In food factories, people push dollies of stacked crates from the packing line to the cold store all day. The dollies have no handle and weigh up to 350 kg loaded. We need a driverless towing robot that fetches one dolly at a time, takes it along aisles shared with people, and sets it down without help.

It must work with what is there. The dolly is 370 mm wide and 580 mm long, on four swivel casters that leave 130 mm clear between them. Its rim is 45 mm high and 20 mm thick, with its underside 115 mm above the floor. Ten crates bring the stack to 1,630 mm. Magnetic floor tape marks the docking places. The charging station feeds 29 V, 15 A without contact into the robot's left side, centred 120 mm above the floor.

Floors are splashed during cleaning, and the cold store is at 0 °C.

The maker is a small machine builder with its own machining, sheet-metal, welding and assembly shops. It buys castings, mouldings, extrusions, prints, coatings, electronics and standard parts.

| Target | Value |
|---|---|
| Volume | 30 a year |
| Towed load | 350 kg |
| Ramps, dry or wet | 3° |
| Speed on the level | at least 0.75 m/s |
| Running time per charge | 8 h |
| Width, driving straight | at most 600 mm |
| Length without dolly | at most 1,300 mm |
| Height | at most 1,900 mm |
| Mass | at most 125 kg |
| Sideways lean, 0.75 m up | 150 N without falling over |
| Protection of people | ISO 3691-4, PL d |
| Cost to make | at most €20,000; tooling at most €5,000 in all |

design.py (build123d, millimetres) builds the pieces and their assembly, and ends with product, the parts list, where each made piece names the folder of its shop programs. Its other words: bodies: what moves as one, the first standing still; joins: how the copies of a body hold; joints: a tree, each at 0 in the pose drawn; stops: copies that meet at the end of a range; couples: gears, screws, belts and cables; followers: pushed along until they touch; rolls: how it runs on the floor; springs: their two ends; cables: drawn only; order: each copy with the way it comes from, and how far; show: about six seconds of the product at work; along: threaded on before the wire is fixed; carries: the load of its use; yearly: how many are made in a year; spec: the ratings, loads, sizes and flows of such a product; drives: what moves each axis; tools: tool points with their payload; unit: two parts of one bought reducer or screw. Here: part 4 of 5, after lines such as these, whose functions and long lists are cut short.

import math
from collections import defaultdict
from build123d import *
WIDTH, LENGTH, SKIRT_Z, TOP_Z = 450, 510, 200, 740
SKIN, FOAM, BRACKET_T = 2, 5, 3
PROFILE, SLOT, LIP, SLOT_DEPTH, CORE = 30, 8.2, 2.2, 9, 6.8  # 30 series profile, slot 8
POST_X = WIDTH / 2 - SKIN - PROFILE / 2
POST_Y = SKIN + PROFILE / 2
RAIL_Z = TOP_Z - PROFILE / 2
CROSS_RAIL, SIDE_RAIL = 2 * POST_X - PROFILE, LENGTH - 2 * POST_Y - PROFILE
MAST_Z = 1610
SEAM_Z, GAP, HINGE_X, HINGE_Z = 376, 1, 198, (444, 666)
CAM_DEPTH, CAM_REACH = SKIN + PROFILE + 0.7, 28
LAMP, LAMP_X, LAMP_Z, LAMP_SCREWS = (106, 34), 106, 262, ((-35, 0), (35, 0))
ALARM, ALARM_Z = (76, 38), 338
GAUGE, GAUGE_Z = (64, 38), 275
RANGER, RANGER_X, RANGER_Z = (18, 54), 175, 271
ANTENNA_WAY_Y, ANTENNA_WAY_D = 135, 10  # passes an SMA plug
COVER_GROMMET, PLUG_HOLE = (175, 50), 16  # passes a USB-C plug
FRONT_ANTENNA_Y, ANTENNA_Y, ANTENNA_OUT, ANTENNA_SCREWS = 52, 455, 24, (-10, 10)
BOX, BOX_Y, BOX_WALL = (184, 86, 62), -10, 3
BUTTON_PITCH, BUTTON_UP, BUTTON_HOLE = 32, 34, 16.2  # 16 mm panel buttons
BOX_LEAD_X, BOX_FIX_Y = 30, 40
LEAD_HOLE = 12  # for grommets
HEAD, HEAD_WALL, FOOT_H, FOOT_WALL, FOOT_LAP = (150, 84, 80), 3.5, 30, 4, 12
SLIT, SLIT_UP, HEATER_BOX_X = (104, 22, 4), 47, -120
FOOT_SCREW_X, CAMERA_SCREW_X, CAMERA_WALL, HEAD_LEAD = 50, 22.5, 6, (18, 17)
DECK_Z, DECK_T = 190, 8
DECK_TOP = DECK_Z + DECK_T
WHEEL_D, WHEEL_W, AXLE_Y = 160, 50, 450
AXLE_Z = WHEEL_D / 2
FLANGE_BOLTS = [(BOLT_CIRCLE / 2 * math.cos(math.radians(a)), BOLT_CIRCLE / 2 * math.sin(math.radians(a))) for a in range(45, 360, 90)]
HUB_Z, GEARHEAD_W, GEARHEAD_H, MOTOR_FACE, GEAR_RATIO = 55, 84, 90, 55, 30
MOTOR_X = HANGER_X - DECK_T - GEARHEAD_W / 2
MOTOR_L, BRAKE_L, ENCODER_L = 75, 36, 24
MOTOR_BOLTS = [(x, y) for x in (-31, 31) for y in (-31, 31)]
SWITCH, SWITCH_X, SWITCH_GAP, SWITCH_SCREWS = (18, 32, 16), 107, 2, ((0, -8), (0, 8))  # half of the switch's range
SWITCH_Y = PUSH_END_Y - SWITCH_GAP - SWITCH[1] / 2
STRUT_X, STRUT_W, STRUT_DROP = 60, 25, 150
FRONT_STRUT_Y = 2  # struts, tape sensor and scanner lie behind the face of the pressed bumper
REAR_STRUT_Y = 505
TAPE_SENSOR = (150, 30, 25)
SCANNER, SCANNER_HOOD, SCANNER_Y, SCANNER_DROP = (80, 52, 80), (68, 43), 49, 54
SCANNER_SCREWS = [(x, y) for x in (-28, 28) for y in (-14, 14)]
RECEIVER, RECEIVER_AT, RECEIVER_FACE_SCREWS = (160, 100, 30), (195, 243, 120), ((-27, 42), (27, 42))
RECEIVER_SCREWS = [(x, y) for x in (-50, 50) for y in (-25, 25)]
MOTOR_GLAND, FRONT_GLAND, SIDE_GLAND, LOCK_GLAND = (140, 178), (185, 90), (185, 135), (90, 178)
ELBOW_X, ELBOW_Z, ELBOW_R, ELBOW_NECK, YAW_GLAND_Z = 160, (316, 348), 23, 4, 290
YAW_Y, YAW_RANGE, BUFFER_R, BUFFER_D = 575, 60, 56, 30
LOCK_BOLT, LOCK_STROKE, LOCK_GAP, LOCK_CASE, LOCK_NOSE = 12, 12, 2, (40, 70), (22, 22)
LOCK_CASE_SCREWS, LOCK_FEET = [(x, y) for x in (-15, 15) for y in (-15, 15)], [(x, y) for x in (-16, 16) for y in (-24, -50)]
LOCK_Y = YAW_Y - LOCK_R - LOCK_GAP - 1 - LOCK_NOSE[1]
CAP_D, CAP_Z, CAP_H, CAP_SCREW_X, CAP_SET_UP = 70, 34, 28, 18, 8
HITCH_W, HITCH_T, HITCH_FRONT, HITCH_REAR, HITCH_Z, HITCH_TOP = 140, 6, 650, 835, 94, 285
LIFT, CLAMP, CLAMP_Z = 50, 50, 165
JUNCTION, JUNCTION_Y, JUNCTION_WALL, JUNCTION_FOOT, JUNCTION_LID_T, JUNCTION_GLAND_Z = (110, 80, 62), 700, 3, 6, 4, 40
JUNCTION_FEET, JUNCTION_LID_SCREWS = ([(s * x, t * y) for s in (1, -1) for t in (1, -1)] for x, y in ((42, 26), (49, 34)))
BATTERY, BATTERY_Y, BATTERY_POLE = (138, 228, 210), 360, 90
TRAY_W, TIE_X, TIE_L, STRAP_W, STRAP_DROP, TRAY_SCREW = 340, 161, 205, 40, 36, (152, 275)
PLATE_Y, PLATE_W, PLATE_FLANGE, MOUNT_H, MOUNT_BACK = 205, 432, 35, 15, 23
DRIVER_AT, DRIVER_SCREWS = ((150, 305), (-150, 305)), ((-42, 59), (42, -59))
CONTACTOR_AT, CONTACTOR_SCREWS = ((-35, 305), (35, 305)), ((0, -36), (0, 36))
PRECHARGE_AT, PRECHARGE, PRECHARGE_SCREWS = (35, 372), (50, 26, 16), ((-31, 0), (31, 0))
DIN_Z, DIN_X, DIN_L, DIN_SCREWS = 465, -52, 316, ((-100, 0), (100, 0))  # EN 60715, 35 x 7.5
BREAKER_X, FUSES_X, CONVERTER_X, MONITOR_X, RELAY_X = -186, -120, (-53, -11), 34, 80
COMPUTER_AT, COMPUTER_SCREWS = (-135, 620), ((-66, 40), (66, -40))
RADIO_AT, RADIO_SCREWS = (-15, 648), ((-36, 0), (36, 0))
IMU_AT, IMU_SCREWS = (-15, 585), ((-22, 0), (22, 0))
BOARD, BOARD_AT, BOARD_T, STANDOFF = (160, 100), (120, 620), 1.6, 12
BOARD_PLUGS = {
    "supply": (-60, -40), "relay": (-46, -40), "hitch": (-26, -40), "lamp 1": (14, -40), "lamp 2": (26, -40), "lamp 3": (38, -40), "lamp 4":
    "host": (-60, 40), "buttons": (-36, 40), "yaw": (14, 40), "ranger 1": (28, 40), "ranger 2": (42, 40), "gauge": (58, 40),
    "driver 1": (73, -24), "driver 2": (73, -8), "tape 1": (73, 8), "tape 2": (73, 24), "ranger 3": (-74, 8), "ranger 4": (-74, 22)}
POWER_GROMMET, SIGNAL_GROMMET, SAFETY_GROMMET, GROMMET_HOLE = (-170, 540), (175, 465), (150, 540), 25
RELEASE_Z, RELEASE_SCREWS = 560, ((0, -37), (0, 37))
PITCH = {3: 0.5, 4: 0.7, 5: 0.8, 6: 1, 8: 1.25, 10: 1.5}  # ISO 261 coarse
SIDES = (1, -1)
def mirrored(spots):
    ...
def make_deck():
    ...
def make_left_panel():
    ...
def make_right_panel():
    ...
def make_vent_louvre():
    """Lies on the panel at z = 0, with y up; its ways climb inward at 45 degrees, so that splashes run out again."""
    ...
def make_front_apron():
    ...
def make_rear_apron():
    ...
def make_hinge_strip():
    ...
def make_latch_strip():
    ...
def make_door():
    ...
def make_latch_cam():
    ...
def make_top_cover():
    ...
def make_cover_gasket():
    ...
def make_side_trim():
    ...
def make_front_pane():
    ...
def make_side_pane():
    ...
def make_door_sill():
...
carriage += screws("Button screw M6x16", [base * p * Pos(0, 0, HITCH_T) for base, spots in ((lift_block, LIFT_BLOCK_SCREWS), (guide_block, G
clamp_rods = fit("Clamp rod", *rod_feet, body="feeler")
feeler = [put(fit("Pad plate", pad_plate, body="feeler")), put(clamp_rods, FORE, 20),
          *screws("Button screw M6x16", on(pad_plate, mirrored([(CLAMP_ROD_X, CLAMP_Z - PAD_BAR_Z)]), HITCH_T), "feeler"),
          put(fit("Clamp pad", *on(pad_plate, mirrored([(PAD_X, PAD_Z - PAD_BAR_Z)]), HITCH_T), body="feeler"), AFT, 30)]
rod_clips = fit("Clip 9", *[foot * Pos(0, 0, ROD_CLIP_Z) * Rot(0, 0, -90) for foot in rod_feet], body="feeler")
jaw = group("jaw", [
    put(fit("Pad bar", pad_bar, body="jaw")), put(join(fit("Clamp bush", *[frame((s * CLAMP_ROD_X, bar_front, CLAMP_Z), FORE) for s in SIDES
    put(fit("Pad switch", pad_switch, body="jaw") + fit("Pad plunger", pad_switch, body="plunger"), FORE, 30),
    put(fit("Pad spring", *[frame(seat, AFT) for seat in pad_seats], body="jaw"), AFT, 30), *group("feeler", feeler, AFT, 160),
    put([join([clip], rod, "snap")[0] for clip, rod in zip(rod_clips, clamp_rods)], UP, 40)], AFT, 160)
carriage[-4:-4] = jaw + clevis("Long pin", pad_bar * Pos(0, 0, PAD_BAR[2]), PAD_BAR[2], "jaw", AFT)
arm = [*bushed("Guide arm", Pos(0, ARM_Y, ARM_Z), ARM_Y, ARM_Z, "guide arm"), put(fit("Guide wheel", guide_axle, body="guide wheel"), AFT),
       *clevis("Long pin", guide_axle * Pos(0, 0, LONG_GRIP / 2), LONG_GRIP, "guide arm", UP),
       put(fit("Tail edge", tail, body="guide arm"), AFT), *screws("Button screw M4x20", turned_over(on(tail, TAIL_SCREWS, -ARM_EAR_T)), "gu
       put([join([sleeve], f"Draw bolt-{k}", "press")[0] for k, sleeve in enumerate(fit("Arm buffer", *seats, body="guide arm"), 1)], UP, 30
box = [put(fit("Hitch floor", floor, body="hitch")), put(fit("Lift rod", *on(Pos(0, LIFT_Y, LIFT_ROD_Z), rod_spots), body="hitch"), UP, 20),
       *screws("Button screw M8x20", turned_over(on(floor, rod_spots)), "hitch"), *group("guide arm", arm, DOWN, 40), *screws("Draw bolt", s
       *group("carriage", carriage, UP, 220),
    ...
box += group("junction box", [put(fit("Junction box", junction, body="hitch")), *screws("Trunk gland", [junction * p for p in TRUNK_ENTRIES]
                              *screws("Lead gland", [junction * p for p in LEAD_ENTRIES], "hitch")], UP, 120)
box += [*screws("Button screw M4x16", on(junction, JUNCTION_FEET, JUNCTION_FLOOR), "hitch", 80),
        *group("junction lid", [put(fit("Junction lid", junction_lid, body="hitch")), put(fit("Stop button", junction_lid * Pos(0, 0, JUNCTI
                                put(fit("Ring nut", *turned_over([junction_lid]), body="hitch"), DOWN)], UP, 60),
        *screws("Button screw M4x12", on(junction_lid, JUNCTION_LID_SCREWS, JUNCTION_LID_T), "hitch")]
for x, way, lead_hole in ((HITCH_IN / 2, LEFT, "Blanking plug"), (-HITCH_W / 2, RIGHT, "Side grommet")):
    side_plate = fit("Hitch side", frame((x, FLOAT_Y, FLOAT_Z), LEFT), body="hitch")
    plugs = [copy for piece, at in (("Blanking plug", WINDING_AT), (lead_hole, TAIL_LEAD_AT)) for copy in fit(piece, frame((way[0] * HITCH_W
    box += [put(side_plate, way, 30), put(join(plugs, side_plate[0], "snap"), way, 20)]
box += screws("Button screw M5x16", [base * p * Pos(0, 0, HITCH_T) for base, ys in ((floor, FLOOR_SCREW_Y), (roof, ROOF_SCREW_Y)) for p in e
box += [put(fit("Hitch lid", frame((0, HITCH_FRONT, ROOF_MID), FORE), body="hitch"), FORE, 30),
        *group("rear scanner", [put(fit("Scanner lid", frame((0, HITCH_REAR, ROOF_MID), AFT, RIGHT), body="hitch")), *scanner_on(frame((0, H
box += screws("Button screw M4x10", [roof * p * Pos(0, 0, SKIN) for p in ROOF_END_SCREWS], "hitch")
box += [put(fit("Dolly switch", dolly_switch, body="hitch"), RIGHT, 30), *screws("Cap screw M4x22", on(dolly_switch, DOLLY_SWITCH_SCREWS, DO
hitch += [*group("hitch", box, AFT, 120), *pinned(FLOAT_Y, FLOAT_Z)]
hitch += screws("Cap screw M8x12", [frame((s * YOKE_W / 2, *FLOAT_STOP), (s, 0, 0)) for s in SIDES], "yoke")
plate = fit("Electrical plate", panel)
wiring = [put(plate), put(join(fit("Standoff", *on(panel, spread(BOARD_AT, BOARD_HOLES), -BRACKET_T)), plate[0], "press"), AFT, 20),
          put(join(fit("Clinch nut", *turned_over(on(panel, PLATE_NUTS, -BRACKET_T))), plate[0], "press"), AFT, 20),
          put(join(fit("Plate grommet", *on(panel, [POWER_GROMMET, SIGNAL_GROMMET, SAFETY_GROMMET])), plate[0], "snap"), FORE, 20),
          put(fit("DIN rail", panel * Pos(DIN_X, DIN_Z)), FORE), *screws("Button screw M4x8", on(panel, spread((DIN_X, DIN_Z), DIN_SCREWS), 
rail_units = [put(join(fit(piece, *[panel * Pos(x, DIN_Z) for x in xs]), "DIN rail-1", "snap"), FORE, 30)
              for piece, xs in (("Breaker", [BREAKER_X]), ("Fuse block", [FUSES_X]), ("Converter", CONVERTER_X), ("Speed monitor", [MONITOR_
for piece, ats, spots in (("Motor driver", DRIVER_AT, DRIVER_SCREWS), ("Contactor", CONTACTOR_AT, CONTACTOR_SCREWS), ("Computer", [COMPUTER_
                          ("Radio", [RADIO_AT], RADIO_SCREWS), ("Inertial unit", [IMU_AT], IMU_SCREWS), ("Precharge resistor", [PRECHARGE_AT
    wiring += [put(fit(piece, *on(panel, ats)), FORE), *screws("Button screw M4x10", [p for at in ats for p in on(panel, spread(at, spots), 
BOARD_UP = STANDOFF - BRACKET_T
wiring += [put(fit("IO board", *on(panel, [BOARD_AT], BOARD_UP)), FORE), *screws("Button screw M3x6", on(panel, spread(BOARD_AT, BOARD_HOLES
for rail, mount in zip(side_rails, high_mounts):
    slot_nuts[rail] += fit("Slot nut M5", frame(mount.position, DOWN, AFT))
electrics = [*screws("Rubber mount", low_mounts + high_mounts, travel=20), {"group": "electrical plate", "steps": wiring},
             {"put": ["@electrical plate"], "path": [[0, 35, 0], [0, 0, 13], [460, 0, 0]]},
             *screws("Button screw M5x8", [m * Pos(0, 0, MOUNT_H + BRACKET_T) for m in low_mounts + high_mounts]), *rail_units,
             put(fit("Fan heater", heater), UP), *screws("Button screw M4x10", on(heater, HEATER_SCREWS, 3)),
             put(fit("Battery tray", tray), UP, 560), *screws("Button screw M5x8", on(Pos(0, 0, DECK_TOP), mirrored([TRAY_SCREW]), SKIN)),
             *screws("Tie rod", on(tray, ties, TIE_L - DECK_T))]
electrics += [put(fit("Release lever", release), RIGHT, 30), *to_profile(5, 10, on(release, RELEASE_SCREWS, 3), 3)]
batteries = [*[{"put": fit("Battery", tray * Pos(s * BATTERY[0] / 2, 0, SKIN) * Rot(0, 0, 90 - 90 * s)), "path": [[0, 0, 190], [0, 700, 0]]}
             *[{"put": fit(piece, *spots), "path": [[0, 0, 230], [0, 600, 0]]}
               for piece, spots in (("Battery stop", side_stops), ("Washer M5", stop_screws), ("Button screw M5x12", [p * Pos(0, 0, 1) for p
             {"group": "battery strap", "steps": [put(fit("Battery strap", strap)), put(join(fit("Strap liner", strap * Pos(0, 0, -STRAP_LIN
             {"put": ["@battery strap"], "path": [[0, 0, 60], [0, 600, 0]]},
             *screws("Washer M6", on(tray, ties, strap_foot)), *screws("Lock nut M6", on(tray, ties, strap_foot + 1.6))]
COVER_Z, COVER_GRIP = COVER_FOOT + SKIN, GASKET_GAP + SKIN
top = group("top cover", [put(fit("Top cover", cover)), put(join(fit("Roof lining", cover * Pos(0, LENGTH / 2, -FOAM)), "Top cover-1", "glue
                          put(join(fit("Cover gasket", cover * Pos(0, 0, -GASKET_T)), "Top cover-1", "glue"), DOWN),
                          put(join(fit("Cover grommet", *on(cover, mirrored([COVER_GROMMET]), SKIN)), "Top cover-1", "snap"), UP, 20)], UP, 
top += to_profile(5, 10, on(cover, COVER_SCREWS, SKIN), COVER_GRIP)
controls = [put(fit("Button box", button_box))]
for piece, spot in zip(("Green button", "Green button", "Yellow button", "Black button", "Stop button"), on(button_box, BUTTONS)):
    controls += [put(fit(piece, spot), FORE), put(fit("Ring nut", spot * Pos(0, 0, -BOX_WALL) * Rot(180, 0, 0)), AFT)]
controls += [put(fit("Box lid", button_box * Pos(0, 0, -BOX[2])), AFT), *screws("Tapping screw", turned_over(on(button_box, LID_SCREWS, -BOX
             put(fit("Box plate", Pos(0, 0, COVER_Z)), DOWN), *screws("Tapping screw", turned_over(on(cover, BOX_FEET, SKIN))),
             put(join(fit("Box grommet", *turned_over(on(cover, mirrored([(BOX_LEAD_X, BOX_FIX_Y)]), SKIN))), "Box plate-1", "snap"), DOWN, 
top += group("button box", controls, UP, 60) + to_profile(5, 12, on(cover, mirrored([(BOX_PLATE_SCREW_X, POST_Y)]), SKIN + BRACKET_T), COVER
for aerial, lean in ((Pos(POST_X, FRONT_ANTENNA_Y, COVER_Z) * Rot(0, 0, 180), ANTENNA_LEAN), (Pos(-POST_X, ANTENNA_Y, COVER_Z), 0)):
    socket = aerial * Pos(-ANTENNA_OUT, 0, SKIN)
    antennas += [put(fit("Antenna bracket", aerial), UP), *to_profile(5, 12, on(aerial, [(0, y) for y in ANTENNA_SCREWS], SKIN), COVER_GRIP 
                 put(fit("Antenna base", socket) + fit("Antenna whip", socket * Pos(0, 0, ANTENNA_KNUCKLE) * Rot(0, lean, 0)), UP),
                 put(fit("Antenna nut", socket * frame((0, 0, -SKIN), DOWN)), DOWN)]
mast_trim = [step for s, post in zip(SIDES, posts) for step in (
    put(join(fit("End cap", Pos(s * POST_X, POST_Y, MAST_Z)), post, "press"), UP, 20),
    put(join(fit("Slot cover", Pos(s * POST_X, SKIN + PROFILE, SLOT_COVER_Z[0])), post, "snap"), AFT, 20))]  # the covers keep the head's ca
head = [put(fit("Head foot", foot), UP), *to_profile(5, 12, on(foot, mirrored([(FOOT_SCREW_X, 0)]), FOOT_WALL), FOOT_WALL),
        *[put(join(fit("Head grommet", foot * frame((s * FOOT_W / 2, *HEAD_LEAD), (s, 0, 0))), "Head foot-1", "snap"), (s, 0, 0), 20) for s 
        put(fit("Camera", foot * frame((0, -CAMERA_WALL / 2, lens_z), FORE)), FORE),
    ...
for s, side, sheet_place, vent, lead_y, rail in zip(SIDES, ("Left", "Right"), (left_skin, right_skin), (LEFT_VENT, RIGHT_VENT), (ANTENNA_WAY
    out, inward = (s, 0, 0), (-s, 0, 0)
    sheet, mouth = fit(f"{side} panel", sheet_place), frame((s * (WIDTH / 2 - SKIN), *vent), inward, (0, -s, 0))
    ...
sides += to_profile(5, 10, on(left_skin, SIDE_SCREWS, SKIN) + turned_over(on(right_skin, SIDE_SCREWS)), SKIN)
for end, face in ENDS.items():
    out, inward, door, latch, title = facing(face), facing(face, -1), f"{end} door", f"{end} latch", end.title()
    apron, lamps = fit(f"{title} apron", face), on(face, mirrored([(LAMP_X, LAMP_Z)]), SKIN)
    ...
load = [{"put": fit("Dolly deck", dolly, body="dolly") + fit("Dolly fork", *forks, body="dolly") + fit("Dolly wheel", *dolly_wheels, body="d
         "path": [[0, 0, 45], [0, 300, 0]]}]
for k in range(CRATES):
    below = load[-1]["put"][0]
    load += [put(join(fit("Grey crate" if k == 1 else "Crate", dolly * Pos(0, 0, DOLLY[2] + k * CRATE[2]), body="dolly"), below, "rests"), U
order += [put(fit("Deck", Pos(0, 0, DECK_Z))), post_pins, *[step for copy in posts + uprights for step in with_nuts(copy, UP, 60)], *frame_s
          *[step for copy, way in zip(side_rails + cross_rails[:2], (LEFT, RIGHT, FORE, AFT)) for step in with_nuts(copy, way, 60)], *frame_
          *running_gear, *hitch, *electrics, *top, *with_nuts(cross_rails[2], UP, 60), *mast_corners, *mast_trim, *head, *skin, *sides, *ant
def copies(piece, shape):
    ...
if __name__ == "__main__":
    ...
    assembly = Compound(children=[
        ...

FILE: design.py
        *copies("Motor driver", flanged_case((100, 131), (100, 104, 45), DRIVER_SCREWS, 10)),  # Motor driver
        *copies("Contactor", flanged_case((24, 84), (44, 58, 55), CONTACTOR_SCREWS)),  # Contactor
        *copies("Computer", flanged_case((144, 100), (118, 110, 50), COMPUTER_SCREWS, 12)),  # Computer
        *copies("Radio", flanged_case((84, 20), (60, 60, 28), RADIO_SCREWS)),  # Radio
        *copies("Inertial unit", flanged_case((54, 20), (34, 34, 20), IMU_SCREWS)),  # Inertial unit
        *copies("IO board", make_io_board()),  # IO board
        *copies("Slot nut M5", slot_nut(5)),  # Slot nut M5
        *copies("Rubber mount", buffer(15, MOUNT_H, 5, 8, 7)),  # Rubber mount
        *copies("Fan heater", make_fan_heater()),  # Fan heater
        *copies("Battery tray", make_battery_tray()),  # Battery tray
        *copies("Tie rod", threaded_rod(6, TIE_L)),  # Tie rod
        *copies("Release lever", make_release_lever()),  # Release lever
        *copies("Battery", make_battery()),  # Battery
        *copies("Battery strap", make_battery_strap()),  # Battery strap
        *copies("Strap liner", make_strap_liner()),  # Strap liner
        *copies("Battery stop", make_battery_stop()),  # Battery stop
        *copies("Washer M6", ring(6.4, 12, 0, 1.6)),  # Washer M6
        *copies("Lock nut M6", nut(6, 10, 5.2, 1.8)),  # Lock nut M6
        *copies("Top cover", make_top_cover()),  # Top cover
        *copies("Roof lining", make_roof_lining()),  # Roof lining
        *copies("Cover gasket", make_cover_gasket()),  # Cover gasket
        *copies("Cover grommet", grommet(PLUG_HOLE, SKIN, 4.2)),  # Cover grommet
        *copies("Button box", make_button_box()),  # Button box
        *copies("Green button", push_button(18, 11)),  # Green button
        *copies("Ring nut", nut(16, 19, 4)),  # Ring nut
        *copies("Yellow button", push_button(18, 11)),  # Yellow button
        *copies("Black button", push_button(10, 9)),  # Black button
        *copies("Stop button", push_button(29, 22, 8)),  # Stop button
        *copies("Box lid", make_box_lid()),  # Box lid
        *copies("Tapping screw", tapping_screw(2.9, 9.5)),  # Tapping screw
        *copies("Box plate", make_box_plate()),  # Box plate
        *copies("Box grommet", grommet(LEAD_HOLE, BRACKET_T, 7.5)),  # Box grommet
        *copies("Antenna bracket", make_antenna_bracket()),  # Antenna bracket
        *copies("Antenna base", make_antenna_base()),  # Antenna base
        *copies("Antenna whip", make_antenna_whip()),  # Antenna whip
        *copies("Antenna nut", nut(6.35, 8, 2)),  # Antenna nut
        *copies("End cap", make_end_cap()),  # End cap
        *copies("Slot cover", make_slot_cover()),  # Slot cover
        *copies("Head foot", make_head_foot()),  # Head foot
        *copies("Head grommet", grommet(PLUG_HOLE, FOOT_SIDE, 4.2)),  # Head grommet
        *copies("Head back", make_head_back()),  # Head back
        *copies("Camera", make_camera()),  # Camera
        *copies("Camera housing", make_camera_housing()),  # Camera housing
        *copies("Camera pane", make_camera_pane()),  # Camera pane
        *copies("Heating film", make_heating_film()),  # Heating film
        *copies("Heater box", make_heater_box()),  # Heater box
        *copies("Lead sleeve", ring(3.2, ANTENNA_WAY_D + 0.08, -SKIN - PROFILE, 0)),  # Lead sleeve
        *copies("Left panel", make_left_panel()),  # Left panel
        *copies("Vent louvre", make_vent_louvre()),  # Vent louvre
        *copies("Left lining", make_left_lining()),  # Left lining
        *copies("Vent filter", make_vent_filter()),  # Vent filter
        *copies("Side trim", make_side_trim()),  # Side trim
        *copies("Side pane", make_side_pane()),  # Side pane
        *copies("Bonding screw", button_screw(3, 8)),  # Bonding screw
        *copies("Door sill", make_door_sill()),  # Door sill
        *copies("Right panel", make_right_panel()),  # Right panel
        *copies("Right lining", make_right_lining()),  # Right lining
        *copies("Front apron", make_front_apron()),  # Front apron
        *copies("Lamp base", tapped_case(*LAMP, 10, LAMP_SCREWS, 4, 5)),  # Lamp base
        *copies("Lamp lens", make_lamp_lens()),  # Lamp lens
        *copies("Voice alarm", snap_in(ALARM, 26, 2, [(0, y, 66, 2.5) for y in range(-12, 13, 6)])),  # Voice alarm
        *copies("Battery gauge", snap_in(GAUGE, 22, 8, [(0, 0, 44, 20)])),  # Battery gauge
        *copies("Range sensor", snap_in(RANGER, 18, 3, [(0, 0, 9, 42)])),  # Range sensor
        *copies("Hinge strip", make_hinge_strip()),  # Hinge strip
        *copies("Latch strip", make_latch_strip()),  # Latch strip
        *copies("Door", make_door()),  # Door
        *copies("Door lining", make_door_lining()),  # Door lining
        *copies("Front pane", make_front_pane()),  # Front pane
        *copies("Latch body", make_latch_body()),  # Latch body
        *copies("Latch knob", make_latch_knob()),  # Latch knob
        *copies("Fixed leaf", hinge_leaf(1)),  # Fixed leaf
        *copies("Moving leaf", hinge_leaf(-1)),  # Moving leaf
        *copies("Lock nut M3", nut(3, 5.5, 2.4, 1.6)),  # Lock nut M3
        *copies("Slot nut M3", slot_nut(3)),  # Slot nut M3
        *copies("Latch cam", make_latch_cam()),  # Latch cam
        *copies("Rear apron", make_rear_apron()),  # Rear apron
        *copies("Elbow gland", elbow_gland(20, 24, 25, 8)),  # Elbow gland
        *copies("Gland nut", nut(20, 24, 4)),  # Gland nut
        *copies("Lead gland nut", nut(12, 17, 4)),  # Lead gland nut
        *copies("Dolly deck", make_dolly_deck()),  # Dolly deck
        *copies("Dolly fork", make_dolly_fork()),  # Dolly fork
        *copies("Dolly wheel", make_dolly_wheel()),  # Dolly wheel
        *copies("Crate", make_crate()),  # Crate
        *copies("Grey crate", make_crate()),  # Grey crate
        *copies("Deck", make_deck()),  # Deck
        *copies("Button screw M3x10", button_screw(3, 10)),  # Button screw M3x10
        *copies("Button screw M3x6", button_screw(3, 6)),  # Button screw M3x6
        *copies("Button screw M3x8", button_screw(3, 8)),  # Button screw M3x8
        *copies("Button screw M4x10", button_screw(4, 10)),  # Button screw M4x10
        *copies("Button screw M4x12", button_screw(4, 12)),  # Button screw M4x12
        *copies("Button screw M4x16", button_screw(4, 16)),  # Button screw M4x16
        *copies("Button screw M4x20", button_screw(4, 20)),  # Button screw M4x20
        *copies("Button screw M4x8", button_screw(4, 8)),  # Button screw M4x8
        *copies("Button screw M5x10", button_screw(5, 10)),  # Button screw M5x10
        *copies("Button screw M5x12", button_screw(5, 12)),  # Button screw M5x12
        *copies("Button screw M5x16", button_screw(5, 16)),  # Button screw M5x16
        *copies("Button screw M5x8", button_screw(5, 8)),  # Button screw M5x8
        *copies("Button screw M6x10", button_screw(6, 10)),  # Button screw M6x10
        *copies("Button screw M6x12", button_screw(6, 12)),  # Button screw M6x12
        *copies("Button screw M6x16", button_screw(6, 16)),  # Button screw M6x16
        *copies("Button screw M8x20", button_screw(8, 20)),  # Button screw M8x20
        *copies("Cap screw M3x12", cap_screw(3, 12)),  # Cap screw M3x12
        *copies("Cap screw M3x8", cap_screw(3, 8)),  # Cap screw M3x8
        *copies("Cap screw M4x22", cap_screw(4, 22)),  # Cap screw M4x22
        *copies("Cap screw M5x16", cap_screw(5, 16)),  # Cap screw M5x16
        *copies("Cap screw M5x30", cap_screw(5, 30)),  # Cap screw M5x30
        *copies("Cap screw M6x16", cap_screw(6, 16)),  # Cap screw M6x16
        *copies("Cap screw M6x30", cap_screw(6, 30)),  # Cap screw M6x30
        *copies("Cap screw M8x12", cap_screw(8, 12)),  # Cap screw M8x12
        *copies("Cap screw M8x16", cap_screw(8, 16)),  # Cap screw M8x16
        *copies("Cap screw M8x20", cap_screw(8, 20)),  # Cap screw M8x20
        *copies("Cap screw M8x25", cap_screw(8, 25)),  # Cap screw M8x25
        *copies("Cap screw M8x45", cap_screw(8, 45)),  # Cap screw M8x45
        *copies("Cap screw M10x25", cap_screw(10, 25)),  # Cap screw M10x25
        *copies("Cap screw M10x30", cap_screw(10, 30)),  # Cap screw M10x30
    ])

# ---------------------------------------------------------------- pieces
IVORY, BLACK, SLATE, WHITE, SMOKED = "#d8d5c6 paint", "#1b1b1e paint", "#74717d paint", "#ecebf0 paint", "#10161a plastic"
STEEL, SHEET, BAR, STAINLESS, FREE_CUT = "mild steel S235", "aluminium 5052-H32", "aluminium 6061-T6", "stainless steel 304", "stainless steel 303"
MADE = [
    (STEEL, BLACK, ["Deck", "Drive hanger", "Sensor strut", "Receiver bracket", "Lock bracket", "Battery tray", "Battery strap", "Battery stop"]),
    (STEEL, "zinc steel", ["End washer", "Bumper flag"]),
    (SHEET, IVORY, ["Left panel", "Right panel", "Front apron", "Rear apron", "Hinge strip", "Latch strip", "Door"]),
    (SHEET, SLATE, ["Top cover"]), (SHEET, "#c4c2cc paint", ["Side trim"]), (SHEET, BLACK, ["Hitch side", "Hitch lid", "Scanner lid", "Head back", "Side upstand", "End upstand"]),
    (SHEET, "aluminium", ["Electrical plate", "Scanner bracket", "Antenna bracket", "Box plate"]),
    ("aluminium 6063-T6", "aluminium", ["Mast post", "Rear upright", "Side rail", "Cross rail"]),
    (BAR, "aluminium", ["Bearing housing", "Outer spacer", "Sensor cap", "Lift block", "Guide block"]),
    (BAR, BLACK, ["Wheel hub", "Yoke", "Hitch floor", "Hitch roof", "Pad bar", "Guide arm", "Skid leg"]),
    (STAINLESS, "stainless steel", ["Bumper", "Push rod", "Bumper plug", "Latch cam", "Actuator bracket", "Float spring", "Bumper spring", "Pad spring", "Lock plate", "Pad plate"]),
    (STAINLESS, BLACK, ["Hook plate"]),
    (FREE_CUT, "stainless steel", ["Axle", "Yaw shaft", "Inner spacer", "Splash collar", "Yaw stop", "Float pin", "Lift rod", "Clamp rod", "Short pin", "Long pin"]),
    ("acetal (POM)", "black plastic", ["Bumper guide"]), ("acrylic", SMOKED, ["Front pane", "Side pane"]), ("acrylic", "clear", ["Camera pane"]),
    ("rubber EPDM", "black rubber", ["Cover gasket", "Door sill", "Strap liner"]),
    ("foam", "#202022 foam", ["Vent filter", "Roof lining", "Door lining", "Left lining", "Right lining"]),
    ("PA12", WHITE, ["Button box", "Box lid", "Camera housing"]), ("PA12", BLACK, ["Head foot", "Vent louvre"]), ("FR4", "green plastic", ["IO board"]),
]
pieces = {name: {"folder": name.lower().replace(" ", "_"), "material": material, "finish": finish} for material, finish, names in MADE for name in names}


def thread(d, start, end, male=False, pitch=None):
    return {"male": male, "d": d, "pitch": pitch or PITCH[d], "from": list(start), "to": list(end)}


def sockets(d, spots, z0, z1):
    return [thread(d, (x, y, z0), (x, y, z1)) for x, y in spots]


def stud(d, length, pitch=None):
    return [thread(d, (0, 0, 0), (0, 0, -length), True, pitch)]


def entries(d, spots):
    """Threads for cable glands."""
    return [thread(d, numbers(spot.position), numbers((spot * Pos(0, 0, -8)).position), pitch=1.5) for spot in spots]


def bought(name, material, finish, grams, threads=None, **more):
    return {"bought": name, "material": material, "finish": finish, "grams": grams, **({"threads": threads} if threads else {}), **more}

for name in places:
    if name.startswith(("Cap screw", "Button screw")):
        pieces[name] = {"bought": ("ISO4762 " if name.startswith("Cap") else "ISO7380 ") + name.split()[-1], "material": STAINLESS, "finish": "blackened steel"}
pieces |= {name: {"bought": standard} for name, standard in {
    "Tapping screw": "TAPPING 2.9x9.5", "Set screw M4x5": "ISO4026 M4x5", "Tie rod": f"ROD M6x{TIE_L}", "Washer M6": "ISO7089 M6", "Washer M5": "ISO7089 M5",
    "Washer M10": "ISO7089 M10", "Lock nut M6": "ISO7040 M6", "Standoff": "STANDOFF M3x12", "Clip 6": "DIN6799 6",
    "Clip 9": "DIN6799 9", "Clip 12": "DIN6799 12", "Lock nut M3": "ISO10511 M3", "Clinch nut": "CLINCH M4"}.items()}
pieces |= {name: {"bought": "ISO7380 " + size, "material": STAINLESS, "finish": "stainless steel"} for name, size in (("Bonding screw", "M3x8"), ("Receiver screw", "M4x8"))}
pieces["Camera housing"]["inside"] = BLACK
pieces["Deck"]["threads"] = sockets(6, mirrored([(TIE_X, BATTERY_Y)]), DECK_T, 0)

MOTOR, GEARHEAD = "brushless motor 24 V 200 W 3000 rpm with spring brake 1 Nm and safety encoder", "right-angle hollow-shaft gearbox 30:1, bore 20"
CASTER, TYRE, HINGE, LATCH_UNIT = "swivel caster 125 x 40, height 160", "press-on rubber tyre 160 x 50, bore 120", "butt hinge 42 x 30", "quarter-turn latch with wing knob and detent"
LIFTER, CLAMPER = (f"self-locking linear actuator 24 V {force} N, stroke {stroke}, with end switches, position output and hand drive" for force, stroke in ((1500, LIFT), (1000, CLAMP)))
ANTENNA = "hinged Wi-Fi antenna with SMA bulkhead"
SCANNER_UNIT = "safety laser scanner 24 V 6 W, IEC 61496 type 3, PL d, with an OSSD pair, field-set inputs and USB"
BEARING = "sealed stainless ball bearing 6204-2RS with food-grade grease"
SOLENOID = "sealed solenoid bolt 24 V 12 W, bolt 12, stroke 12, 3 kN across, sprung back, with position switch"
PAD_LIMIT = "sealed plunger limit switch 24 V 5 A, positive break, with bypass diode"
LAMP_UNIT, DOLLY_UNIT = "green LED lamp 24 V 3 W", "crate dolly 580 x 370"
DARK, GREY, RUBBER, ALU = "#18181a plastic", "#b9b9bb plastic", "black rubber", "aluminium"
pieces |= {
    **{f"Slot nut M{d}": bought(f"spring-ball slot nut M{d} for slot 8", STAINLESS, "stainless steel", 8, sockets(d, [(0, 0)], -0.7, -8.2)) for d in (3, 5, 6)},
    "End cap": bought("end cap for 30 series profile", "PA6", GREY, 3), "Slot cover": bought("clip-in cover strip for slot 8", "PP", GREY, 6),
    "Corner bracket": bought("corner bracket 28 x 28 for 30 series profile", "aluminium A380", ALU, 18),
    "Circlip": bought("circlip DIN 472 47 x 1.75", "stainless spring steel 301", "stainless steel", 7, flexible=True),
    "Axle circlip": bought("circlip DIN 471 20 x 1.2", "stainless spring steel 301", "stainless steel", 1.5),
    "Spring pin": bought("spring pin ISO 8752 3.5 x 16", "stainless spring steel 301", "stainless steel", 0.7),
    "Draw bolt": bought("shoulder screw ISO 7379 10 x M8 x 65", STAINLESS, "stainless steel", 54, stud(8, 13)),
    "Slot plug": bought("rubber sealing plug for slot 8", "rubber EPDM", RUBBER, 1),
    "Guide wheel": bought("polyurethane wheel 75 x 40 on two sealed ball bearings, bore 8, 120 kg", "PA6", DARK, 220),
    "Release lever": bought("hand lever for two Bowden cables, sprung back", "aluminium A380", "#b02020 paint", 130),
    "Bearing outer ring": bought(BEARING, "stainless steel 420", "stainless steel", 70), "Bearing inner ring": bought(BEARING, "stainless steel 420", "stainless steel", 36),
    "Caster spacer": bought("spacer sleeve 20 x 8.4 x 30", STAINLESS, "stainless steel", 61),
    "Skid foot": bought("domed nylon glide 30 x 12 with steel stud M8", "PA6", DARK, 14, stud(8, 12)),
    **{f"{wall} seal": bought(f"self-adhesive closed-cell EPDM sponge strip 12 x 3, {length - GAP:g} long", "foam", "#202022 foam", 3) for wall, length in (("Side", SIDE_RAIL), ("End", CROSS_RAIL))},
    "Shaft seal": bought("rotary shaft seal DIN 3760 28 x 40 x 7", "rubber NBR", RUBBER, 8),
    "Key": bought("parallel key DIN 6885 A 6 x 6 x 25", STAINLESS, "stainless steel", 7),
    "Flanged bush": bought("flanged polymer plain bearing 16 x 18 x 17", "acetal (POM)", "#c9b458 plastic", 2),
    "Lift bush": bought("polymer plain bearing 16 x 18 x 20", "acetal (POM)", "#c9b458 plastic", 2),
    "Clamp bush": bought("polymer plain bearing 12 x 14 x 15", "acetal (POM)", "#c9b458 plastic", 1),
    "Yaw buffer": bought("polyurethane buffer sleeve 19 x 30 x 30", "TPU", RUBBER, 15), "Arm buffer": bought("polyurethane buffer sleeve 9.5 x 22 x 47", "TPU", RUBBER, 17),
    "Clamp pad": bought("domed polyurethane buffer 30 x 15, 70 Shore A, with steel stud M6", "TPU", RUBBER, 20, stud(6, HITCH_T)),
    "Rubber mount": bought("anti-vibration mount 15 x 15 with steel stud and socket M5", "rubber NR", RUBBER, 8, stud(5, 8) + sockets(5, [(0, 0)], MOUNT_H, MOUNT_H - 7)),
    "Cable gland": bought("cable gland M20 with multi-hole insert", "PA6", DARK, 12, stud(20, 8, 1.5)),
    "Elbow gland": bought("90 degree elbow cable gland M20", "PA6", DARK, 22, stud(20, 8, 1.5)),
    "Trunk gland": bought("cable gland M16", "PA6", DARK, 7, stud(16, 8, 1.5)), "Lead gland": bought("cable gland M12", "PA6", DARK, 4, stud(12, 8, 1.5)),
    "Blanking plug": bought("blind rubber grommet for hole 12, panel 6", "rubber EPDM", RUBBER, 2), "Side grommet": bought("rubber grommet for hole 12, panel 6", "rubber EPDM", RUBBER, 2),
    "Gland nut": bought("gland locknut M20", "PA6", DARK, 2, [thread(20, (0, 0, 0), (0, 0, 4), pitch=1.5)]),
    "Lead gland nut": bought("gland locknut M12", "PA6", DARK, 1, [thread(12, (0, 0, 0), (0, 0, 4), pitch=1.5)]),
    "Ring nut": bought("panel nut M16 x 1", "brass C360", "nickel", 4, [thread(16, (0, 0, 0), (0, 0, 4), pitch=1)]),
    "Antenna nut": bought("SMA bulkhead nut 1/4-36", "brass C360", "brass", 0.4, [thread(6.35, (0, 0, 0), (0, 0, 2), pitch=0.706)]),
    "Plate grommet": bought("rubber grommet for hole 25", "rubber EPDM", RUBBER, 3), "Cover grommet": bought("split rubber grommet for hole 16", "rubber EPDM", RUBBER, 2),
    "Box grommet": bought("rubber grommet for hole 12, panel 3", "rubber EPDM", RUBBER, 1), "Head grommet": bought("split rubber grommet for hole 16, panel 7", "rubber EPDM", RUBBER, 3),
    "Lead sleeve": bought("split rubber cable bush 10 x 32", "rubber EPDM", RUBBER, 3),
    "Lock washer M8": bought("spring lock washer DIN 127 B 8", "stainless spring steel 301", "stainless steel", 1.7),
    "Fixed leaf": bought(HINGE, STAINLESS, "stainless steel", 12), "Moving leaf": bought(HINGE, STAINLESS, "stainless steel", 8),
    "Latch body": bought(LATCH_UNIT, "zinc", "chrome", 28, stud(16, 20, 1)),
    "Latch knob": bought(LATCH_UNIT, "zinc", "chrome", 32, sockets(5, [(0, 0)], 0.2 - CAM_DEPTH - BRACKET_T, 12 - CAM_DEPTH - BRACKET_T)),
    "Motor stator": bought(MOTOR, BAR, "#26262a paint", 1300), "Motor rotor": bought(MOTOR, "steel C45", "steel", 600),
    "Motor brake": bought(MOTOR, STEEL, "zinc steel", 600), "Motor encoder": bought(MOTOR, "PC", DARK, 90),
    "Gearhead case": bought(GEARHEAD, "aluminium A380", ALU, 2100, sockets(6, FLANGE_BOLTS, -DECK_T, -DECK_T - 16)
                            + [thread(5, (MOTOR_FACE, y, GEAR_MID + z), (MOTOR_FACE - 12, y, GEAR_MID + z)) for y, z in MOTOR_BOLTS]),
    "Gearhead output": bought(GEARHEAD, "alloy steel 42CrMo4", "steel", 850), "Gearhead input": bought(GEARHEAD, "alloy steel 42CrMo4", "steel", 40),
    "Tyre": bought(TYRE, "rubber NR", RUBBER, 450), "Tyre band": bought(TYRE, STEEL, "zinc steel", 450),
    "Caster plate": bought(CASTER, STEEL, "zinc steel", 800), "Caster fork": bought(CASTER, STEEL, "zinc steel", 700), "Caster wheel": bought(CASTER, "PA6", "#1c2742 plastic", 450),
    "Lift actuator": bought(LIFTER, BAR, ALU, 820), "Lift actuator rod": bought(LIFTER, STAINLESS, "stainless steel", 130),
    "Clamp actuator": bought(CLAMPER, BAR, ALU, 820), "Clamp actuator rod": bought(CLAMPER, STAINLESS, "stainless steel", 130),
    "Yaw lock": bought(SOLENOID, STEEL, "zinc steel", 620, sockets(5, LOCK_CASE_SCREWS, 0, -12)), "Yaw lock bolt": bought(SOLENOID, "stainless steel 420", "stainless steel", 110),
    "Battery": bought("LiFePO4 battery 12.8 V 70 Ah with protection board, thermistor and pole covers", "ABS", "#2c2e33 plastic", 9800),
    "Charge receiver": bought("contactless charge receiver 29 V 15 A", "PBT-GF30", DARK, 1100, sockets(5, RECEIVER_SCREWS, 0, 10) + sockets(4, RECEIVER_FACE_SCREWS, RECEIVER[2], RECEIVER[2] - 10)),
    "DIN rail": bought("top-hat rail EN 60715 35 x 7.5", "galvanised steel DX51D", "zinc steel", 100),
    "Breaker": bought("DC circuit breaker and isolator switch 40 A", "PA6 V0", "#e2e2de plastic", 240),
    "Fuse block": bought("fused distribution terminal block 24 V 60 A", "PA6 V0", "#8d9096 plastic", 260),
    "Converter": bought("isolated DC converter 24 V to 12 V 120 W", BAR, ALU, 450),
    "Safety relay": bought("configurable safety relay 24 V 5 W, PL e, with 20 safe inputs, four safe outputs with off-delay and three 6 A contacts", "PC V0", "#e8c21a plastic", 330),
    "Speed monitor": bought("safety relay's extension 24 V 3 W, PL e: speed and direction of two encoders with loop-through, ten safe 1 A outputs", "PC V0", "#e8c21a plastic", 280),
    "Precharge resistor": bought("aluminium-clad wirewound resistor 10 ohm 50 W", BAR, "#c9a84a paint", 40),
    "Contactor": bought("DC contactor 24 V coil, 80 A", "PBT-GF30 V0", DARK, 220),
    "Motor driver": bought("brushless motor driver 24 V, 13 A rated, 26 A peak, with separate logic supply, quick-stop input, brake output, safe torque off and RS-485", BAR, "#33353a paint", 700),
    "Computer": bought("fanless navigation computer with GPU 12 V 25 W", BAR, "#2a2c30 paint", 900),
    "Radio": bought("Wi-Fi bridge 5 V 3 W", BAR, "#3a62a0 paint", 130), "Inertial unit": bought("inertial sensor 5 V 0.3 W", BAR, "#d07020 paint", 30),
    "Fan heater": bought("PTC fan heater 12 V 80 W with thermostat and thermal fuse", "PA6-GF30 V0", DARK, 330),
    "Heater box": bought("heater controller 12 V with temperature probe", "ABS", GREY, 220),
    "Heating film": bought("self-limiting heating film 12 V 5 W with thermostat and thermal fuse", "PET", "#b06a20 plastic", 3),
    "Camera": bought("stereo camera USB 5 V 2 W", BAR, BLACK, 75, sockets(3, mirrored([(CAMERA_SCREW_X, 0)]), 0, 10)),
    "Antenna base": bought(ANTENNA, "ABS", DARK, 7, stud(6.35, 10, 0.706)), "Antenna whip": bought(ANTENNA, "ABS", DARK, 11),
    "Scanner body": bought(SCANNER_UNIT, "aluminium A380", "#263c68 paint", 680, sockets(4, SCANNER_SCREWS, 0, 10)), "Scanner hood": bought(SCANNER_UNIT, "PC", DARK, 120),
    "Tape sensor": bought("magnetic guide-tape sensor 24 V 1 W", BAR, BLACK, 200, sockets(4, mirrored([(STRUT_X, 0)]), 0, 10)),
    "Bumper switch": bought("sealed inductive safety switch 24 V, range 4", "PBT-GF30", "#e8c21a plastic", 30),
    "Dolly switch": bought("laser distance sensor 24 V, 50 to 500 mm, analogue output", "PBT-GF30", DARK, 45),
    "Yaw sensor": bought("contactless absolute angle sensor 5 V", "PBT-GF30", DARK, 25),
    "Magnet": bought("diametrically magnetised disc magnet 6 x 3, NdFeB N42, nickel-plated", "neodymium", "chrome", 0.6),
    "Tail edge": bought("pressure-sensitive safety bumper 112 x 60 x 50, ISO 13856-3, four-wire, on an aluminium back", "TPU", RUBBER, 160, sockets(4, TAIL_SCREWS, 0, 10)),
    "Pad switch": bought(PAD_LIMIT, STAINLESS, "stainless steel", 35, stud(8, 16, 1)), "Pad plunger": bought(PAD_LIMIT, STAINLESS, "stainless steel", 3),
    "Junction box": bought("junction box 110 x 80 x 60, IP66, with 32 terminals and eight tapped entries", "PC", DARK, 210,
                           entries(16, TRUNK_ENTRIES) + entries(12, LEAD_ENTRIES) + sockets(4, JUNCTION_LID_SCREWS, JUNCTION[2], JUNCTION[2] - 10)),
    "Junction lid": bought("junction box lid 110 x 80 with foamed-in gasket and a hole for one button", "PC", "#e8c21a plastic", 45),
    "Lamp base": bought(LAMP_UNIT, "PC", DARK, 45, sockets(4, LAMP_SCREWS, 0, 8)), "Lamp lens": bought(LAMP_UNIT, "PC", "#8dffc8 plastic", 30),
    "Voice alarm": bought("panel speaker alarm 24 V 3 W", "ABS", DARK, 70), "Battery gauge": bought("panel battery meter 24 V", "ABS", "#24332b plastic", 40),
    "Range sensor": bought("panel infrared range sensor 5 V", "ABS", "#55655a plastic", 15),
    "Green button": bought("lit push button 16 mm 24 V, green", "PC", "#5cf0c0 plastic", 12, stud(16, 14, 1)),
    "Yellow button": bought("push button 16 mm 24 V, yellow", "PC", "#c9ac3c plastic", 12, stud(16, 14, 1)),
    "Black button": bought("reset push button 16 mm 24 V", "PC", "#3a3030 plastic", 10, stud(16, 14, 1)),
    "Stop button": bought("emergency stop button 16 mm, head 29, two break contacts", "PC", "#d02840 plastic", 25, stud(16, 14, 1)),
    "Dolly deck": bought(DOLLY_UNIT, "PP", "#2f80d0 plastic", 2000, prop=True), "Dolly fork": bought(DOLLY_UNIT, STEEL, "zinc steel", 200, prop=True),
    "Dolly wheel": bought(DOLLY_UNIT, "PA6", DARK, 110, prop=True),
    "Crate": bought("food crate 500 x 370", "PP", "#e6c51c plastic", 1300, prop=True), "Grey crate": bought("food crate 500 x 370, grey", "PP", "#b4b5b0 plastic", 1300, prop=True),
}


# ---------------------------------------------------------------- cables
# Leads of the battery and drive rails are single cores; all others are sheathed and have a core for each pole and signal.
RED, COAL, SLATE_LEAD, ORANGE = "#b02020 rubber", "black rubber", "#8a8c90 rubber", "#d07020 rubber"


def lead(d, finish, *points):
    """A cable along straight runs with rounded corners. A body's name among the points says what carries those after it."""
    body, path = "chassis", []
    for point in points:
        if isinstance(point, str):
            body = point
        else:
            path.append((body, Vector(point)))
    runs = [b[1] - a[1] for a, b in zip(path, path[1:])]
    through = [[path[0][0], numbers(path[0][1]), numbers(runs[0].normalized())]]
    for (body, corner_at), before, after in zip(path[1:], runs, runs[1:]):
        cut = 3.3 * d * math.tan(math.radians(before.get_angle(after)) / 2)
        for run, sign in ((before, -1), (after, 1))[:2 if cut > 0.5 else 1]:
            through.append([body, numbers(corner_at + run.normalized() * sign * cut), numbers(run.normalized())])
    return {"d": d, "finish": finish, "through": [*through, [path[-1][0], numbers(path[-1][1]), numbers(runs[-1].normalized())]]}


def at_plate(x, z, out):
    return x, PLATE_Y - out, z


def bridge(start, end, channel):
    """From one terminal (x, z, out from the plate) to another by way of a level channel."""
    return at_plate(*start), at_plate(start[0], channel, start[2]), at_plate(end[0], channel, end[2]), at_plate(*end)


def to_plug(name, out=45):
    x, z = spread(BOARD_AT, [BOARD_PLUGS[name]])[0]
    return at_plate(x, z, out), at_plate(x, z, BOARD_UP + BOARD_T)


def up_lane(x, name, out=58):
    """Up the free lane beside the rail, and into a plug of the I/O board."""
    return at_plate(x, LOW_CHANNEL, out), at_plate(x, HIGH_CHANNEL, out), *to_plug(name, out)


def to_relay(out, dx=0):
    return at_plate(RELAY_X + dx, LOW_CHANNEL, out), at_plate(RELAY_X + dx, DIN_LOW, out)


def to_monitor(out, dx=0):
    return to_relay(out, MONITOR_X - RELAY_X + dx)


DIN_LOW, DIN_HIGH = DIN_Z - DIN_UNIT_H / 2, DIN_Z + DIN_UNIT_H / 2
LOW_CHANNEL, HIGH_CHANNEL, UNDER_ROOF, UNDER_DECK = 392, 535, 705, 160  # heights at which leads run
DRIVER_TOP, DRIVER_FOOT, CONTACTOR_TOP = DRIVER_AT[0][1] + 52, DRIVER_AT[0][1] - 52, CONTACTOR_AT[0][1] + 29
POLE_X, POLE_Z, FRONT_POLE, REAR_POLE = BATTERY[0] / 2, DECK_TOP + SKIN + BATTERY[2] + 8, BATTERY_Y - BATTERY_POLE, BATTERY_Y + BATTERY_POLE
BUTTON_Z, BUTTON_BACK, SLOT_Y = COVER_Z + BRACKET_T + BUTTON_UP, BOX_Y + BUTTON_DEPTH, SKIN + PROFILE - 4.5
LENS_Z, HEAD_Y, HEAD_Z, ANTENNA_X = MAST_Z + FOOT_H + SLIT_UP, POST_Y + HEAD_LEAD[0], MAST_Z + HEAD_LEAD[1], POST_X + ANTENNA_OUT

TAPE_Z, MOTOR_Y = DECK_Z - STRUT_DROP - TAPE_SENSOR[2] / 2, AXLE_Y - MOTOR_FACE
(PX, PZ), (SX, SZ), BRAKE_Y, BRAKE_TAB = POWER_GROMMET, SIGNAL_GROMMET, MOTOR_Y - MOTOR_L - 18, 41
SCANNER_PLUG_Y, SCANNER_Z, JUNCTION_Z = SCANNER_Y - SCANNER[2] / 4, DECK_Z - SCANNER_DROP, HITCH_TOP + JUNCTION_GLAND_Z

power = [
    lead(5, RED, (POLE_X, FRONT_POLE, POLE_Z), (POLE_X, FRONT_POLE, 470), (PX - 4, FRONT_POLE - 20, PZ), at_plate(PX - 4, PZ, 32), at_plate(PX - 8, DIN_HIGH, 32)),
    lead(5, COAL, (-POLE_X, FRONT_POLE, POLE_Z), (-POLE_X, FRONT_POLE, 470), (PX + 4, FRONT_POLE - 30, PZ), at_plate(PX + 4, PZ, 32), at_plate(FUSES_X - 40, DIN_HIGH, 32)),
    lead(5, RED, (POLE_X, REAR_POLE, POLE_Z), (POLE_X, REAR_POLE, POLE_Z + 25), (-POLE_X, REAR_POLE, POLE_Z + 25), (-POLE_X, REAR_POLE, POLE_Z)),
    lead(5, RED, *bridge((BREAKER_X - 8, DIN_LOW, 36), (FUSES_X - 38, DIN_LOW, 36), LOW_CHANNEL + 8)),
    lead(5, RED, *bridge((FUSES_X + 10, DIN_LOW, 36), (CONTACTOR_AT[0][0] - 11, CONTACTOR_TOP, 36), LOW_CHANNEL)),
    lead(5, RED, *bridge((CONTACTOR_AT[0][0] + 11, CONTACTOR_TOP, 36), (CONTACTOR_AT[1][0] - 11, CONTACTOR_TOP, 36), CONTACTOR_TOP + 22)),
    *[lead(3, RED, at_plate(PRECHARGE_AT[0] + s * 16, PRECHARGE_AT[1] - PRECHARGE[1] / 2, 11), at_plate(PRECHARGE_AT[0] + s * 16, CONTACTOR_TOP, 11)) for s in SIDES],
    lead(7, ORANGE, (RECEIVER_AT[0] + 15, RECEIVER_AT[1] - RECEIVER[0] / 2, RECEIVER_AT[2]), (RECEIVER_AT[0] + 15, SIDE_GLAND[1] + 2, RECEIVER_AT[2]), (*SIDE_GLAND, 172),
         (*SIDE_GLAND, LOW_CHANNEL - 14), at_plate(0, LOW_CHANNEL - 14, 70), at_plate(FUSES_X + 30, LOW_CHANNEL - 14, 36), at_plate(FUSES_X + 30, DIN_LOW, 36)),
    *[lead(4, SLATE_LEAD, *bridge((FUSES_X + dx, DIN_HIGH, 20), (x, DIN_HIGH, 20), HIGH_CHANNEL + up)) for dx, x, up in ((30, CONVERTER_X[0], -6), (20, CONVERTER_X[1], 0), (10, RELAY_X, 6), (-10, MONITOR_X, 11))],
    lead(5, SLATE_LEAD, at_plate(FUSES_X, DIN_HIGH, 38), at_plate(FUSES_X, HIGH_CHANNEL + 14, 38), at_plate(20, HIGH_CHANNEL + 14, 38), *to_plug("supply", 38)),
    lead(4, SLATE_LEAD, *bridge((CONVERTER_X[0], DIN_HIGH, 60), (COMPUTER_AT[0] + 40, COMPUTER_AT[1] - 55, 28), HIGH_CHANNEL + 6)),
    lead(4, SLATE_LEAD, at_plate(CONVERTER_X[1], DIN_LOW, 75), at_plate(CONVERTER_X[1], LOW_CHANNEL, 75), at_plate(60, 345, 85), at_plate(60, DECK_TOP + 40, 85), at_plate(30, DECK_TOP + 40, 85)),
]
drive_leads = []
for s, (x, _) in zip(SIDES, DRIVER_AT):
    (gx, gy), mx = (s * MOTOR_GLAND[0], MOTOR_GLAND[1]), s * MOTOR_X
    drive_leads += [
        lead(4, RED, *bridge((CONTACTOR_AT[1][0] + 11, CONTACTOR_TOP, 26 + 6 * s), (x - s * 35, DRIVER_TOP, 20), LOW_CHANNEL - 14)),
        lead(4, COAL, *bridge((FUSES_X + 12 + 6 * s, DIN_LOW, 20), (x - s * 5, DRIVER_TOP, 20), LOW_CHANNEL)),
        lead(6, ORANGE, (gx, gy - 3, DRIVER_FOOT), (gx, gy - 3, UNDER_DECK), (gx, 260, UNDER_DECK), (mx, MOTOR_Y - 52, UNDER_DECK), (mx, MOTOR_Y - 52, AXLE_Z + 50)),
        lead(3, COAL, at_plate(x + s * 12, DRIVER_TOP, 40), at_plate(x + s * 12, LOW_CHANNEL - 24, 40), at_plate(x + s * 12, LOW_CHANNEL - 24, 64), *to_relay(64, 18 * s)),
        lead(3, COAL, *reversed(to_relay(80, 18 * s)), at_plate(s * 140, LOW_CHANNEL - 30, 84), at_plate(s * 140, DECK_TOP + 56, 60), (gx + s * 3, gy + 3, DECK_TOP + 36), (gx + s * 3, gy + 3, UNDER_DECK - 8),
             (mx, BRAKE_Y, UNDER_DECK - 8), (mx, BRAKE_Y, AXLE_Z + 36)),
        lead(5, COAL, (POST_X - 28, POST_Y + 5 * s, RELEASE_Z - 25), (POST_X - 28, POST_Y + 5 * s, 470), (s * (SIDE_GLAND[0] - 3.5), SIDE_GLAND[1] - 20, 300), (s * (SIDE_GLAND[0] - 3.5), SIDE_GLAND[1], 260),
             (s * (SIDE_GLAND[0] - 3.5), SIDE_GLAND[1], 132), (mx + BRAKE_TAB, BRAKE_Y - 40, 132), (mx + BRAKE_TAB, BRAKE_Y - 40, AXLE_Z), (mx + BRAKE_TAB, BRAKE_Y, AXLE_Z)),
        lead(4, SLATE_LEAD, *reversed(to_monitor(96, 14 * s)), at_plate(s * 120, LOW_CHANNEL - 50, 96), at_plate(gx - s * 2.5, DECK_TOP + 42, 96), (gx - s * 2.5, gy + 2.5, DECK_TOP + 42),
             (gx - s * 2.5, gy + 2.5, UNDER_DECK - 14), (gx - s * 2.5, 230, UNDER_DECK - 14),
             (mx, MOTOR_Y - MOTOR_L - BRAKE_L - 12, UNDER_DECK - 14), (mx, MOTOR_Y - MOTOR_L - BRAKE_L - 12, AXLE_Z + 28)),
        lead(4, SLATE_LEAD, *bridge((MONITOR_X + 14 * s, DIN_LOW, 44), (x + s * 38, DRIVER_TOP, 26), LOW_CHANNEL + 10)),
        lead(3, RED, *bridge((FUSES_X + 22 + 6 * s, DIN_LOW, 12), (x + s * 3, DRIVER_TOP, 12), LOW_CHANNEL + 8 + 3 * s)),
        lead(3, SLATE_LEAD, at_plate(x + s * 25, DRIVER_TOP, 34), at_plate(x + s * 25, LOW_CHANNEL - 20, 34), *([] if s > 0 else [at_plate(-150, LOW_CHANNEL - 20, 52), at_plate(150, LOW_CHANNEL - 20, 52)]),
             *up_lane(194 + 3 * s, f"driver {1 if s > 0 else 2}", 52)),
        lead(3, COAL, at_plate(RELAY_X + 5 * s, DIN_LOW, 72), at_plate(RELAY_X + 5 * s, LOW_CHANNEL - 30, 72), at_plate(s * CONTACTOR_AT[1][0], CONTACTOR_AT[0][1], 72), at_plate(s * CONTACTOR_AT[1][0], CONTACTOR_AT[0][1], 55)),
        lead(3, RED, *bridge((RELAY_X + 11 * s, DIN_LOW, 30), (x - s * 20, DRIVER_TOP, 30), LOW_CHANNEL + 4 * s)),
        lead(3, COAL, (s * SWITCH_X, SWITCH_Y, DECK_Z - SWITCH[2]), (s * SWITCH_X, SWITCH_Y, UNDER_DECK - 4), (s * (FRONT_GLAND[0] - 3), FRONT_GLAND[1], UNDER_DECK - 4),
             (s * (FRONT_GLAND[0] - 3), FRONT_GLAND[1], 345), *to_relay(98, 5 * s)),
    ]
sensor_leads = [
    lead(6, COAL, (0, LOCK_Y - LOCK_CASE[1], LOCK_Z), (0, 395, LOCK_Z), (0, 350, UNDER_DECK + 12), (LOCK_GLAND[0], 260, UNDER_DECK + 12), (*LOCK_GLAND, UNDER_DECK + 12),
         (*LOCK_GLAND, DECK_TOP + 42), at_plate(LOCK_GLAND[0], DECK_TOP + 42, 76), at_plate(LOCK_GLAND[0], 340, 76), *to_monitor(76)),
    lead(4, SLATE_LEAD, *bridge((MONITOR_X, DIN_HIGH, 84), (RELAY_X - 12, DIN_HIGH, 84), HIGH_CHANNEL - 6)),
    *[lead(4, COAL, (-SCANNER[0] / 2, SCANNER_PLUG_Y, SCANNER_Z + v), (-120, SCANNER_PLUG_Y, SCANNER_Z + v), (-FRONT_GLAND[0] - 2, FRONT_GLAND[1] + v, SCANNER_Z + v), (-FRONT_GLAND[0] - 2, FRONT_GLAND[1] + v, 360), *end)
      for v, end in ((-2.5, to_relay(86)), (2.5, (at_plate(-200, 420, 96), at_plate(-200, COMPUTER_AT[1] - 75, 96), at_plate(COMPUTER_AT[0] - 40, COMPUTER_AT[1] - 75, 28), at_plate(COMPUTER_AT[0] - 40, COMPUTER_AT[1] - 55, 28))))],
    lead(4, COAL, (STRUT_X, FRONT_STRUT_Y - 3, TAPE_Z), (STRUT_X, FRONT_STRUT_Y + 14, TAPE_Z), (STRUT_X, FRONT_STRUT_Y + 14, 148), (FRONT_GLAND[0] + 2, FRONT_GLAND[1], 148),
         (FRONT_GLAND[0] + 2, FRONT_GLAND[1], 340), *up_lane(184, "tape 1", 66)),
    lead(6, COAL, (-TAPE_SENSOR[0] / 2, REAR_STRUT_Y + 18, TAPE_Z), (-97, REAR_STRUT_Y + 18, TAPE_Z), (-97, REAR_STRUT_Y + 14, 166), (-97, 375, 166), (-SIDE_GLAND[0], 330, 166), (-SIDE_GLAND[0], SIDE_GLAND[1], 166),
         (-SIDE_GLAND[0], SIDE_GLAND[1], 362), at_plate(140, 362, 78), *up_lane(178, "tape 2", 72)),
    *[lead(3, SLATE_LEAD, (x, start, z), (x, 46, z), (x, 46, 310 + 5 * k), *up_lane(112 + 6 * k, plug)) for k, (x, start, z, plug) in enumerate((
        (LAMP_X, 0, LAMP_Z, "lamp 1"), (-LAMP_X, 0, LAMP_Z, "lamp 2"), (RANGER_X, 18, RANGER_Z, "ranger 1"), (-RANGER_X, 18, RANGER_Z, "ranger 2"), (12, 22, GAUGE_Z + 12, "gauge")))],
    lead(3, SLATE_LEAD, (0, 26, ALARM_Z), (0, 60, ALARM_Z), *up_lane(142, "alarm")),
    *[lead(3, SLATE_LEAD, (s * LAMP_X, LENGTH, LAMP_Z), (s * LAMP_X, LENGTH - 16 + 2 * s, LAMP_Z), (s * LAMP_X, LENGTH - 16 + 2 * s, 310), (SX + 4 * s, LENGTH - 16 + 2 * s, 310), (SX + 4 * s, LENGTH - 16 + 2 * s, SZ + 5),
           at_plate(SX + 4 * s, SZ + 5, 40), *to_plug(plug, 40)) for s, plug in zip(SIDES, ("lamp 3", "lamp 4"))],
    *[lead(3, SLATE_LEAD, (s * RANGER_X, LENGTH - 9, RANGER_Z + RANGER[1] / 2), (s * RANGER_X, LENGTH - 9, 320), (s * RANGER_X, LENGTH - 25, 360), (SX - 3.5 + 3.5 * s, LENGTH - 25, 420), (SX - 3.5 + 3.5 * s, LENGTH - 25, SZ + 4.5 + 3 * s),
           at_plate(SX - 3.5 + 3.5 * s, SZ + 4.5 + 3 * s, 28), at_plate(150, HIGH_CHANNEL + 15, 28), *to_plug(plug, 28)) for s, plug in zip(SIDES, ("ranger 3", "ranger 4"))],
    lead(3, COAL, (0, YAW_Y, DECK_TOP + CAP_Z + CAP_H + 16), (0, YAW_Y, YAW_GLAND_Z), (0, LENGTH - 22, YAW_GLAND_Z), (SX + 5, LENGTH - 22, YAW_GLAND_Z), (SX + 5, 420, SZ - 2), at_plate(SX + 5, SZ - 2, 34), *to_plug("yaw", 34)),
    lead(4, SLATE_LEAD, at_plate(RELAY_X, DIN_HIGH, 70), at_plate(RELAY_X, HIGH_CHANNEL + 10, 70), *to_plug("relay", 70)),
    lead(3, COAL, at_plate(COMPUTER_AT[0] + 40, COMPUTER_AT[1] + 55, 35), at_plate(COMPUTER_AT[0] + 40, UNDER_ROOF - 12, 35), at_plate(20, UNDER_ROOF - 12, 35), *to_plug("host", 35)),
    lead(4, COAL, *bridge((RELAY_X - 16, DIN_HIGH, 46), (COMPUTER_AT[0], COMPUTER_AT[1] - 55, 40), HIGH_CHANNEL)),
    lead(3, COAL, at_plate(COMPUTER_AT[0] + 59, RADIO_AT[1], 16), at_plate(RADIO_AT[0] - 30, RADIO_AT[1], 16)),
    lead(3, COAL, at_plate(COMPUTER_AT[0] + 59, IMU_AT[1] + 10, 13), at_plate(IMU_AT[0] - 17, IMU_AT[1] + 10, 13)),
]
button_leads = [
    lead(3, RED if x > BOX_LEAD_X + BUTTON_PITCH else SLATE_LEAD, (x, BUTTON_BACK, BUTTON_Z), (x, BOX_FIX_Y + v, BUTTON_Z), *([(hole, BOX_FIX_Y + v, COVER_Z + 20)] if abs(x - hole) > 5 else []),
         (hole, BOX_FIX_Y + v, UNDER_ROOF - 20), *end)
    for (x, _), hole, v, end in zip(BUTTONS, (-BOX_LEAD_X - 1.6, -BOX_LEAD_X, -BOX_LEAD_X + 1.6, BOX_LEAD_X - 1, BOX_LEAD_X + 1.5), (-1, 1.8, -1, 1.5, -1), (
        *[to_plug("buttons", 50 + 4 * k) for k in range(3)], *[(at_plate(RELAY_X + dx, HIGH_CHANNEL + 30, 95), at_plate(RELAY_X + dx, DIN_HIGH, 95)) for dx in (-5, 5)]))]
mast_leads = [
    lead(4, COAL, (45, POST_Y - 15, LENS_Z), (60, POST_Y - 15, LENS_Z), (60, POST_Y - 15, LENS_Z - 26), (50, HEAD_Y, HEAD_Z + 28), (50, HEAD_Y, HEAD_Z), (POST_X, HEAD_Y, HEAD_Z), (POST_X, HEAD_Y, MAST_Z - 15), (POST_X, SLOT_Y, MAST_Z - 60), (POST_X, SLOT_Y, 850),
         (POST_X, SLOT_Y + 12, 810), (*COVER_GROMMET, 780), (*COVER_GROMMET, UNDER_ROOF), at_plate(COMPUTER_AT[0], UNDER_ROOF, 25), at_plate(COMPUTER_AT[0], COMPUTER_AT[1] + 55, 25)),
    lead(2, RED, (-55, POST_Y - HEAD[1] / 2 + HEAD_WALL + 0.5, LENS_Z), (-55, POST_Y - 20, LENS_Z), (-55, HEAD_Y, HEAD_Z + 20), (-55, HEAD_Y, HEAD_Z), (HEATER_BOX_X + 35, HEAD_Y, HEAD_Z)),
    lead(4, SLATE_LEAD, (HEATER_BOX_X + 25, HEAD_Y + 7, MAST_Z), (HEATER_BOX_X + 25, HEAD_Y + 7, 1585), (-68, HEAD_Y + 7, 1555), (-100, HEAD_Y + 7, 1525), (-150, HEAD_Y + 7, 1537), (-180, HEAD_Y + 7, 1570), (-POST_X, HEAD_Y + 7, 1535),
         (-POST_X, SLOT_Y, 1470), (-POST_X, SLOT_Y, 850), (-POST_X, SLOT_Y + 12, 810), (-COVER_GROMMET[0], COVER_GROMMET[1], 780), (-COVER_GROMMET[0], COVER_GROMMET[1], 660),
         at_plate(CONVERTER_X[1], HIGH_CHANNEL + 15, 80), at_plate(CONVERTER_X[1], DIN_HIGH, 80)),
    *[lead(3, COAL, (s * ANTENNA_X, y, COVER_Z - 8), (s * ANTENNA_X, y, 712), (s * ANTENNA_X, y + s * 20, 693), (s * ANTENNA_X, way - s * 30, 690), (s * (ANTENNA_X + 4), way, 703), (s * (ANTENNA_X + 4), way, RAIL_Z),
           (s * 150, way, RAIL_Z), at_plate(RADIO_AT[0] + s * 15, RAIL_Z, 16), at_plate(RADIO_AT[0] + s * 15, RADIO_AT[1] + 30, 16))
      for s, y, way in ((1, FRONT_ANTENNA_Y, ANTENNA_WAY_Y), (-1, ANTENNA_Y, LENGTH - ANTENNA_WAY_Y))],
]
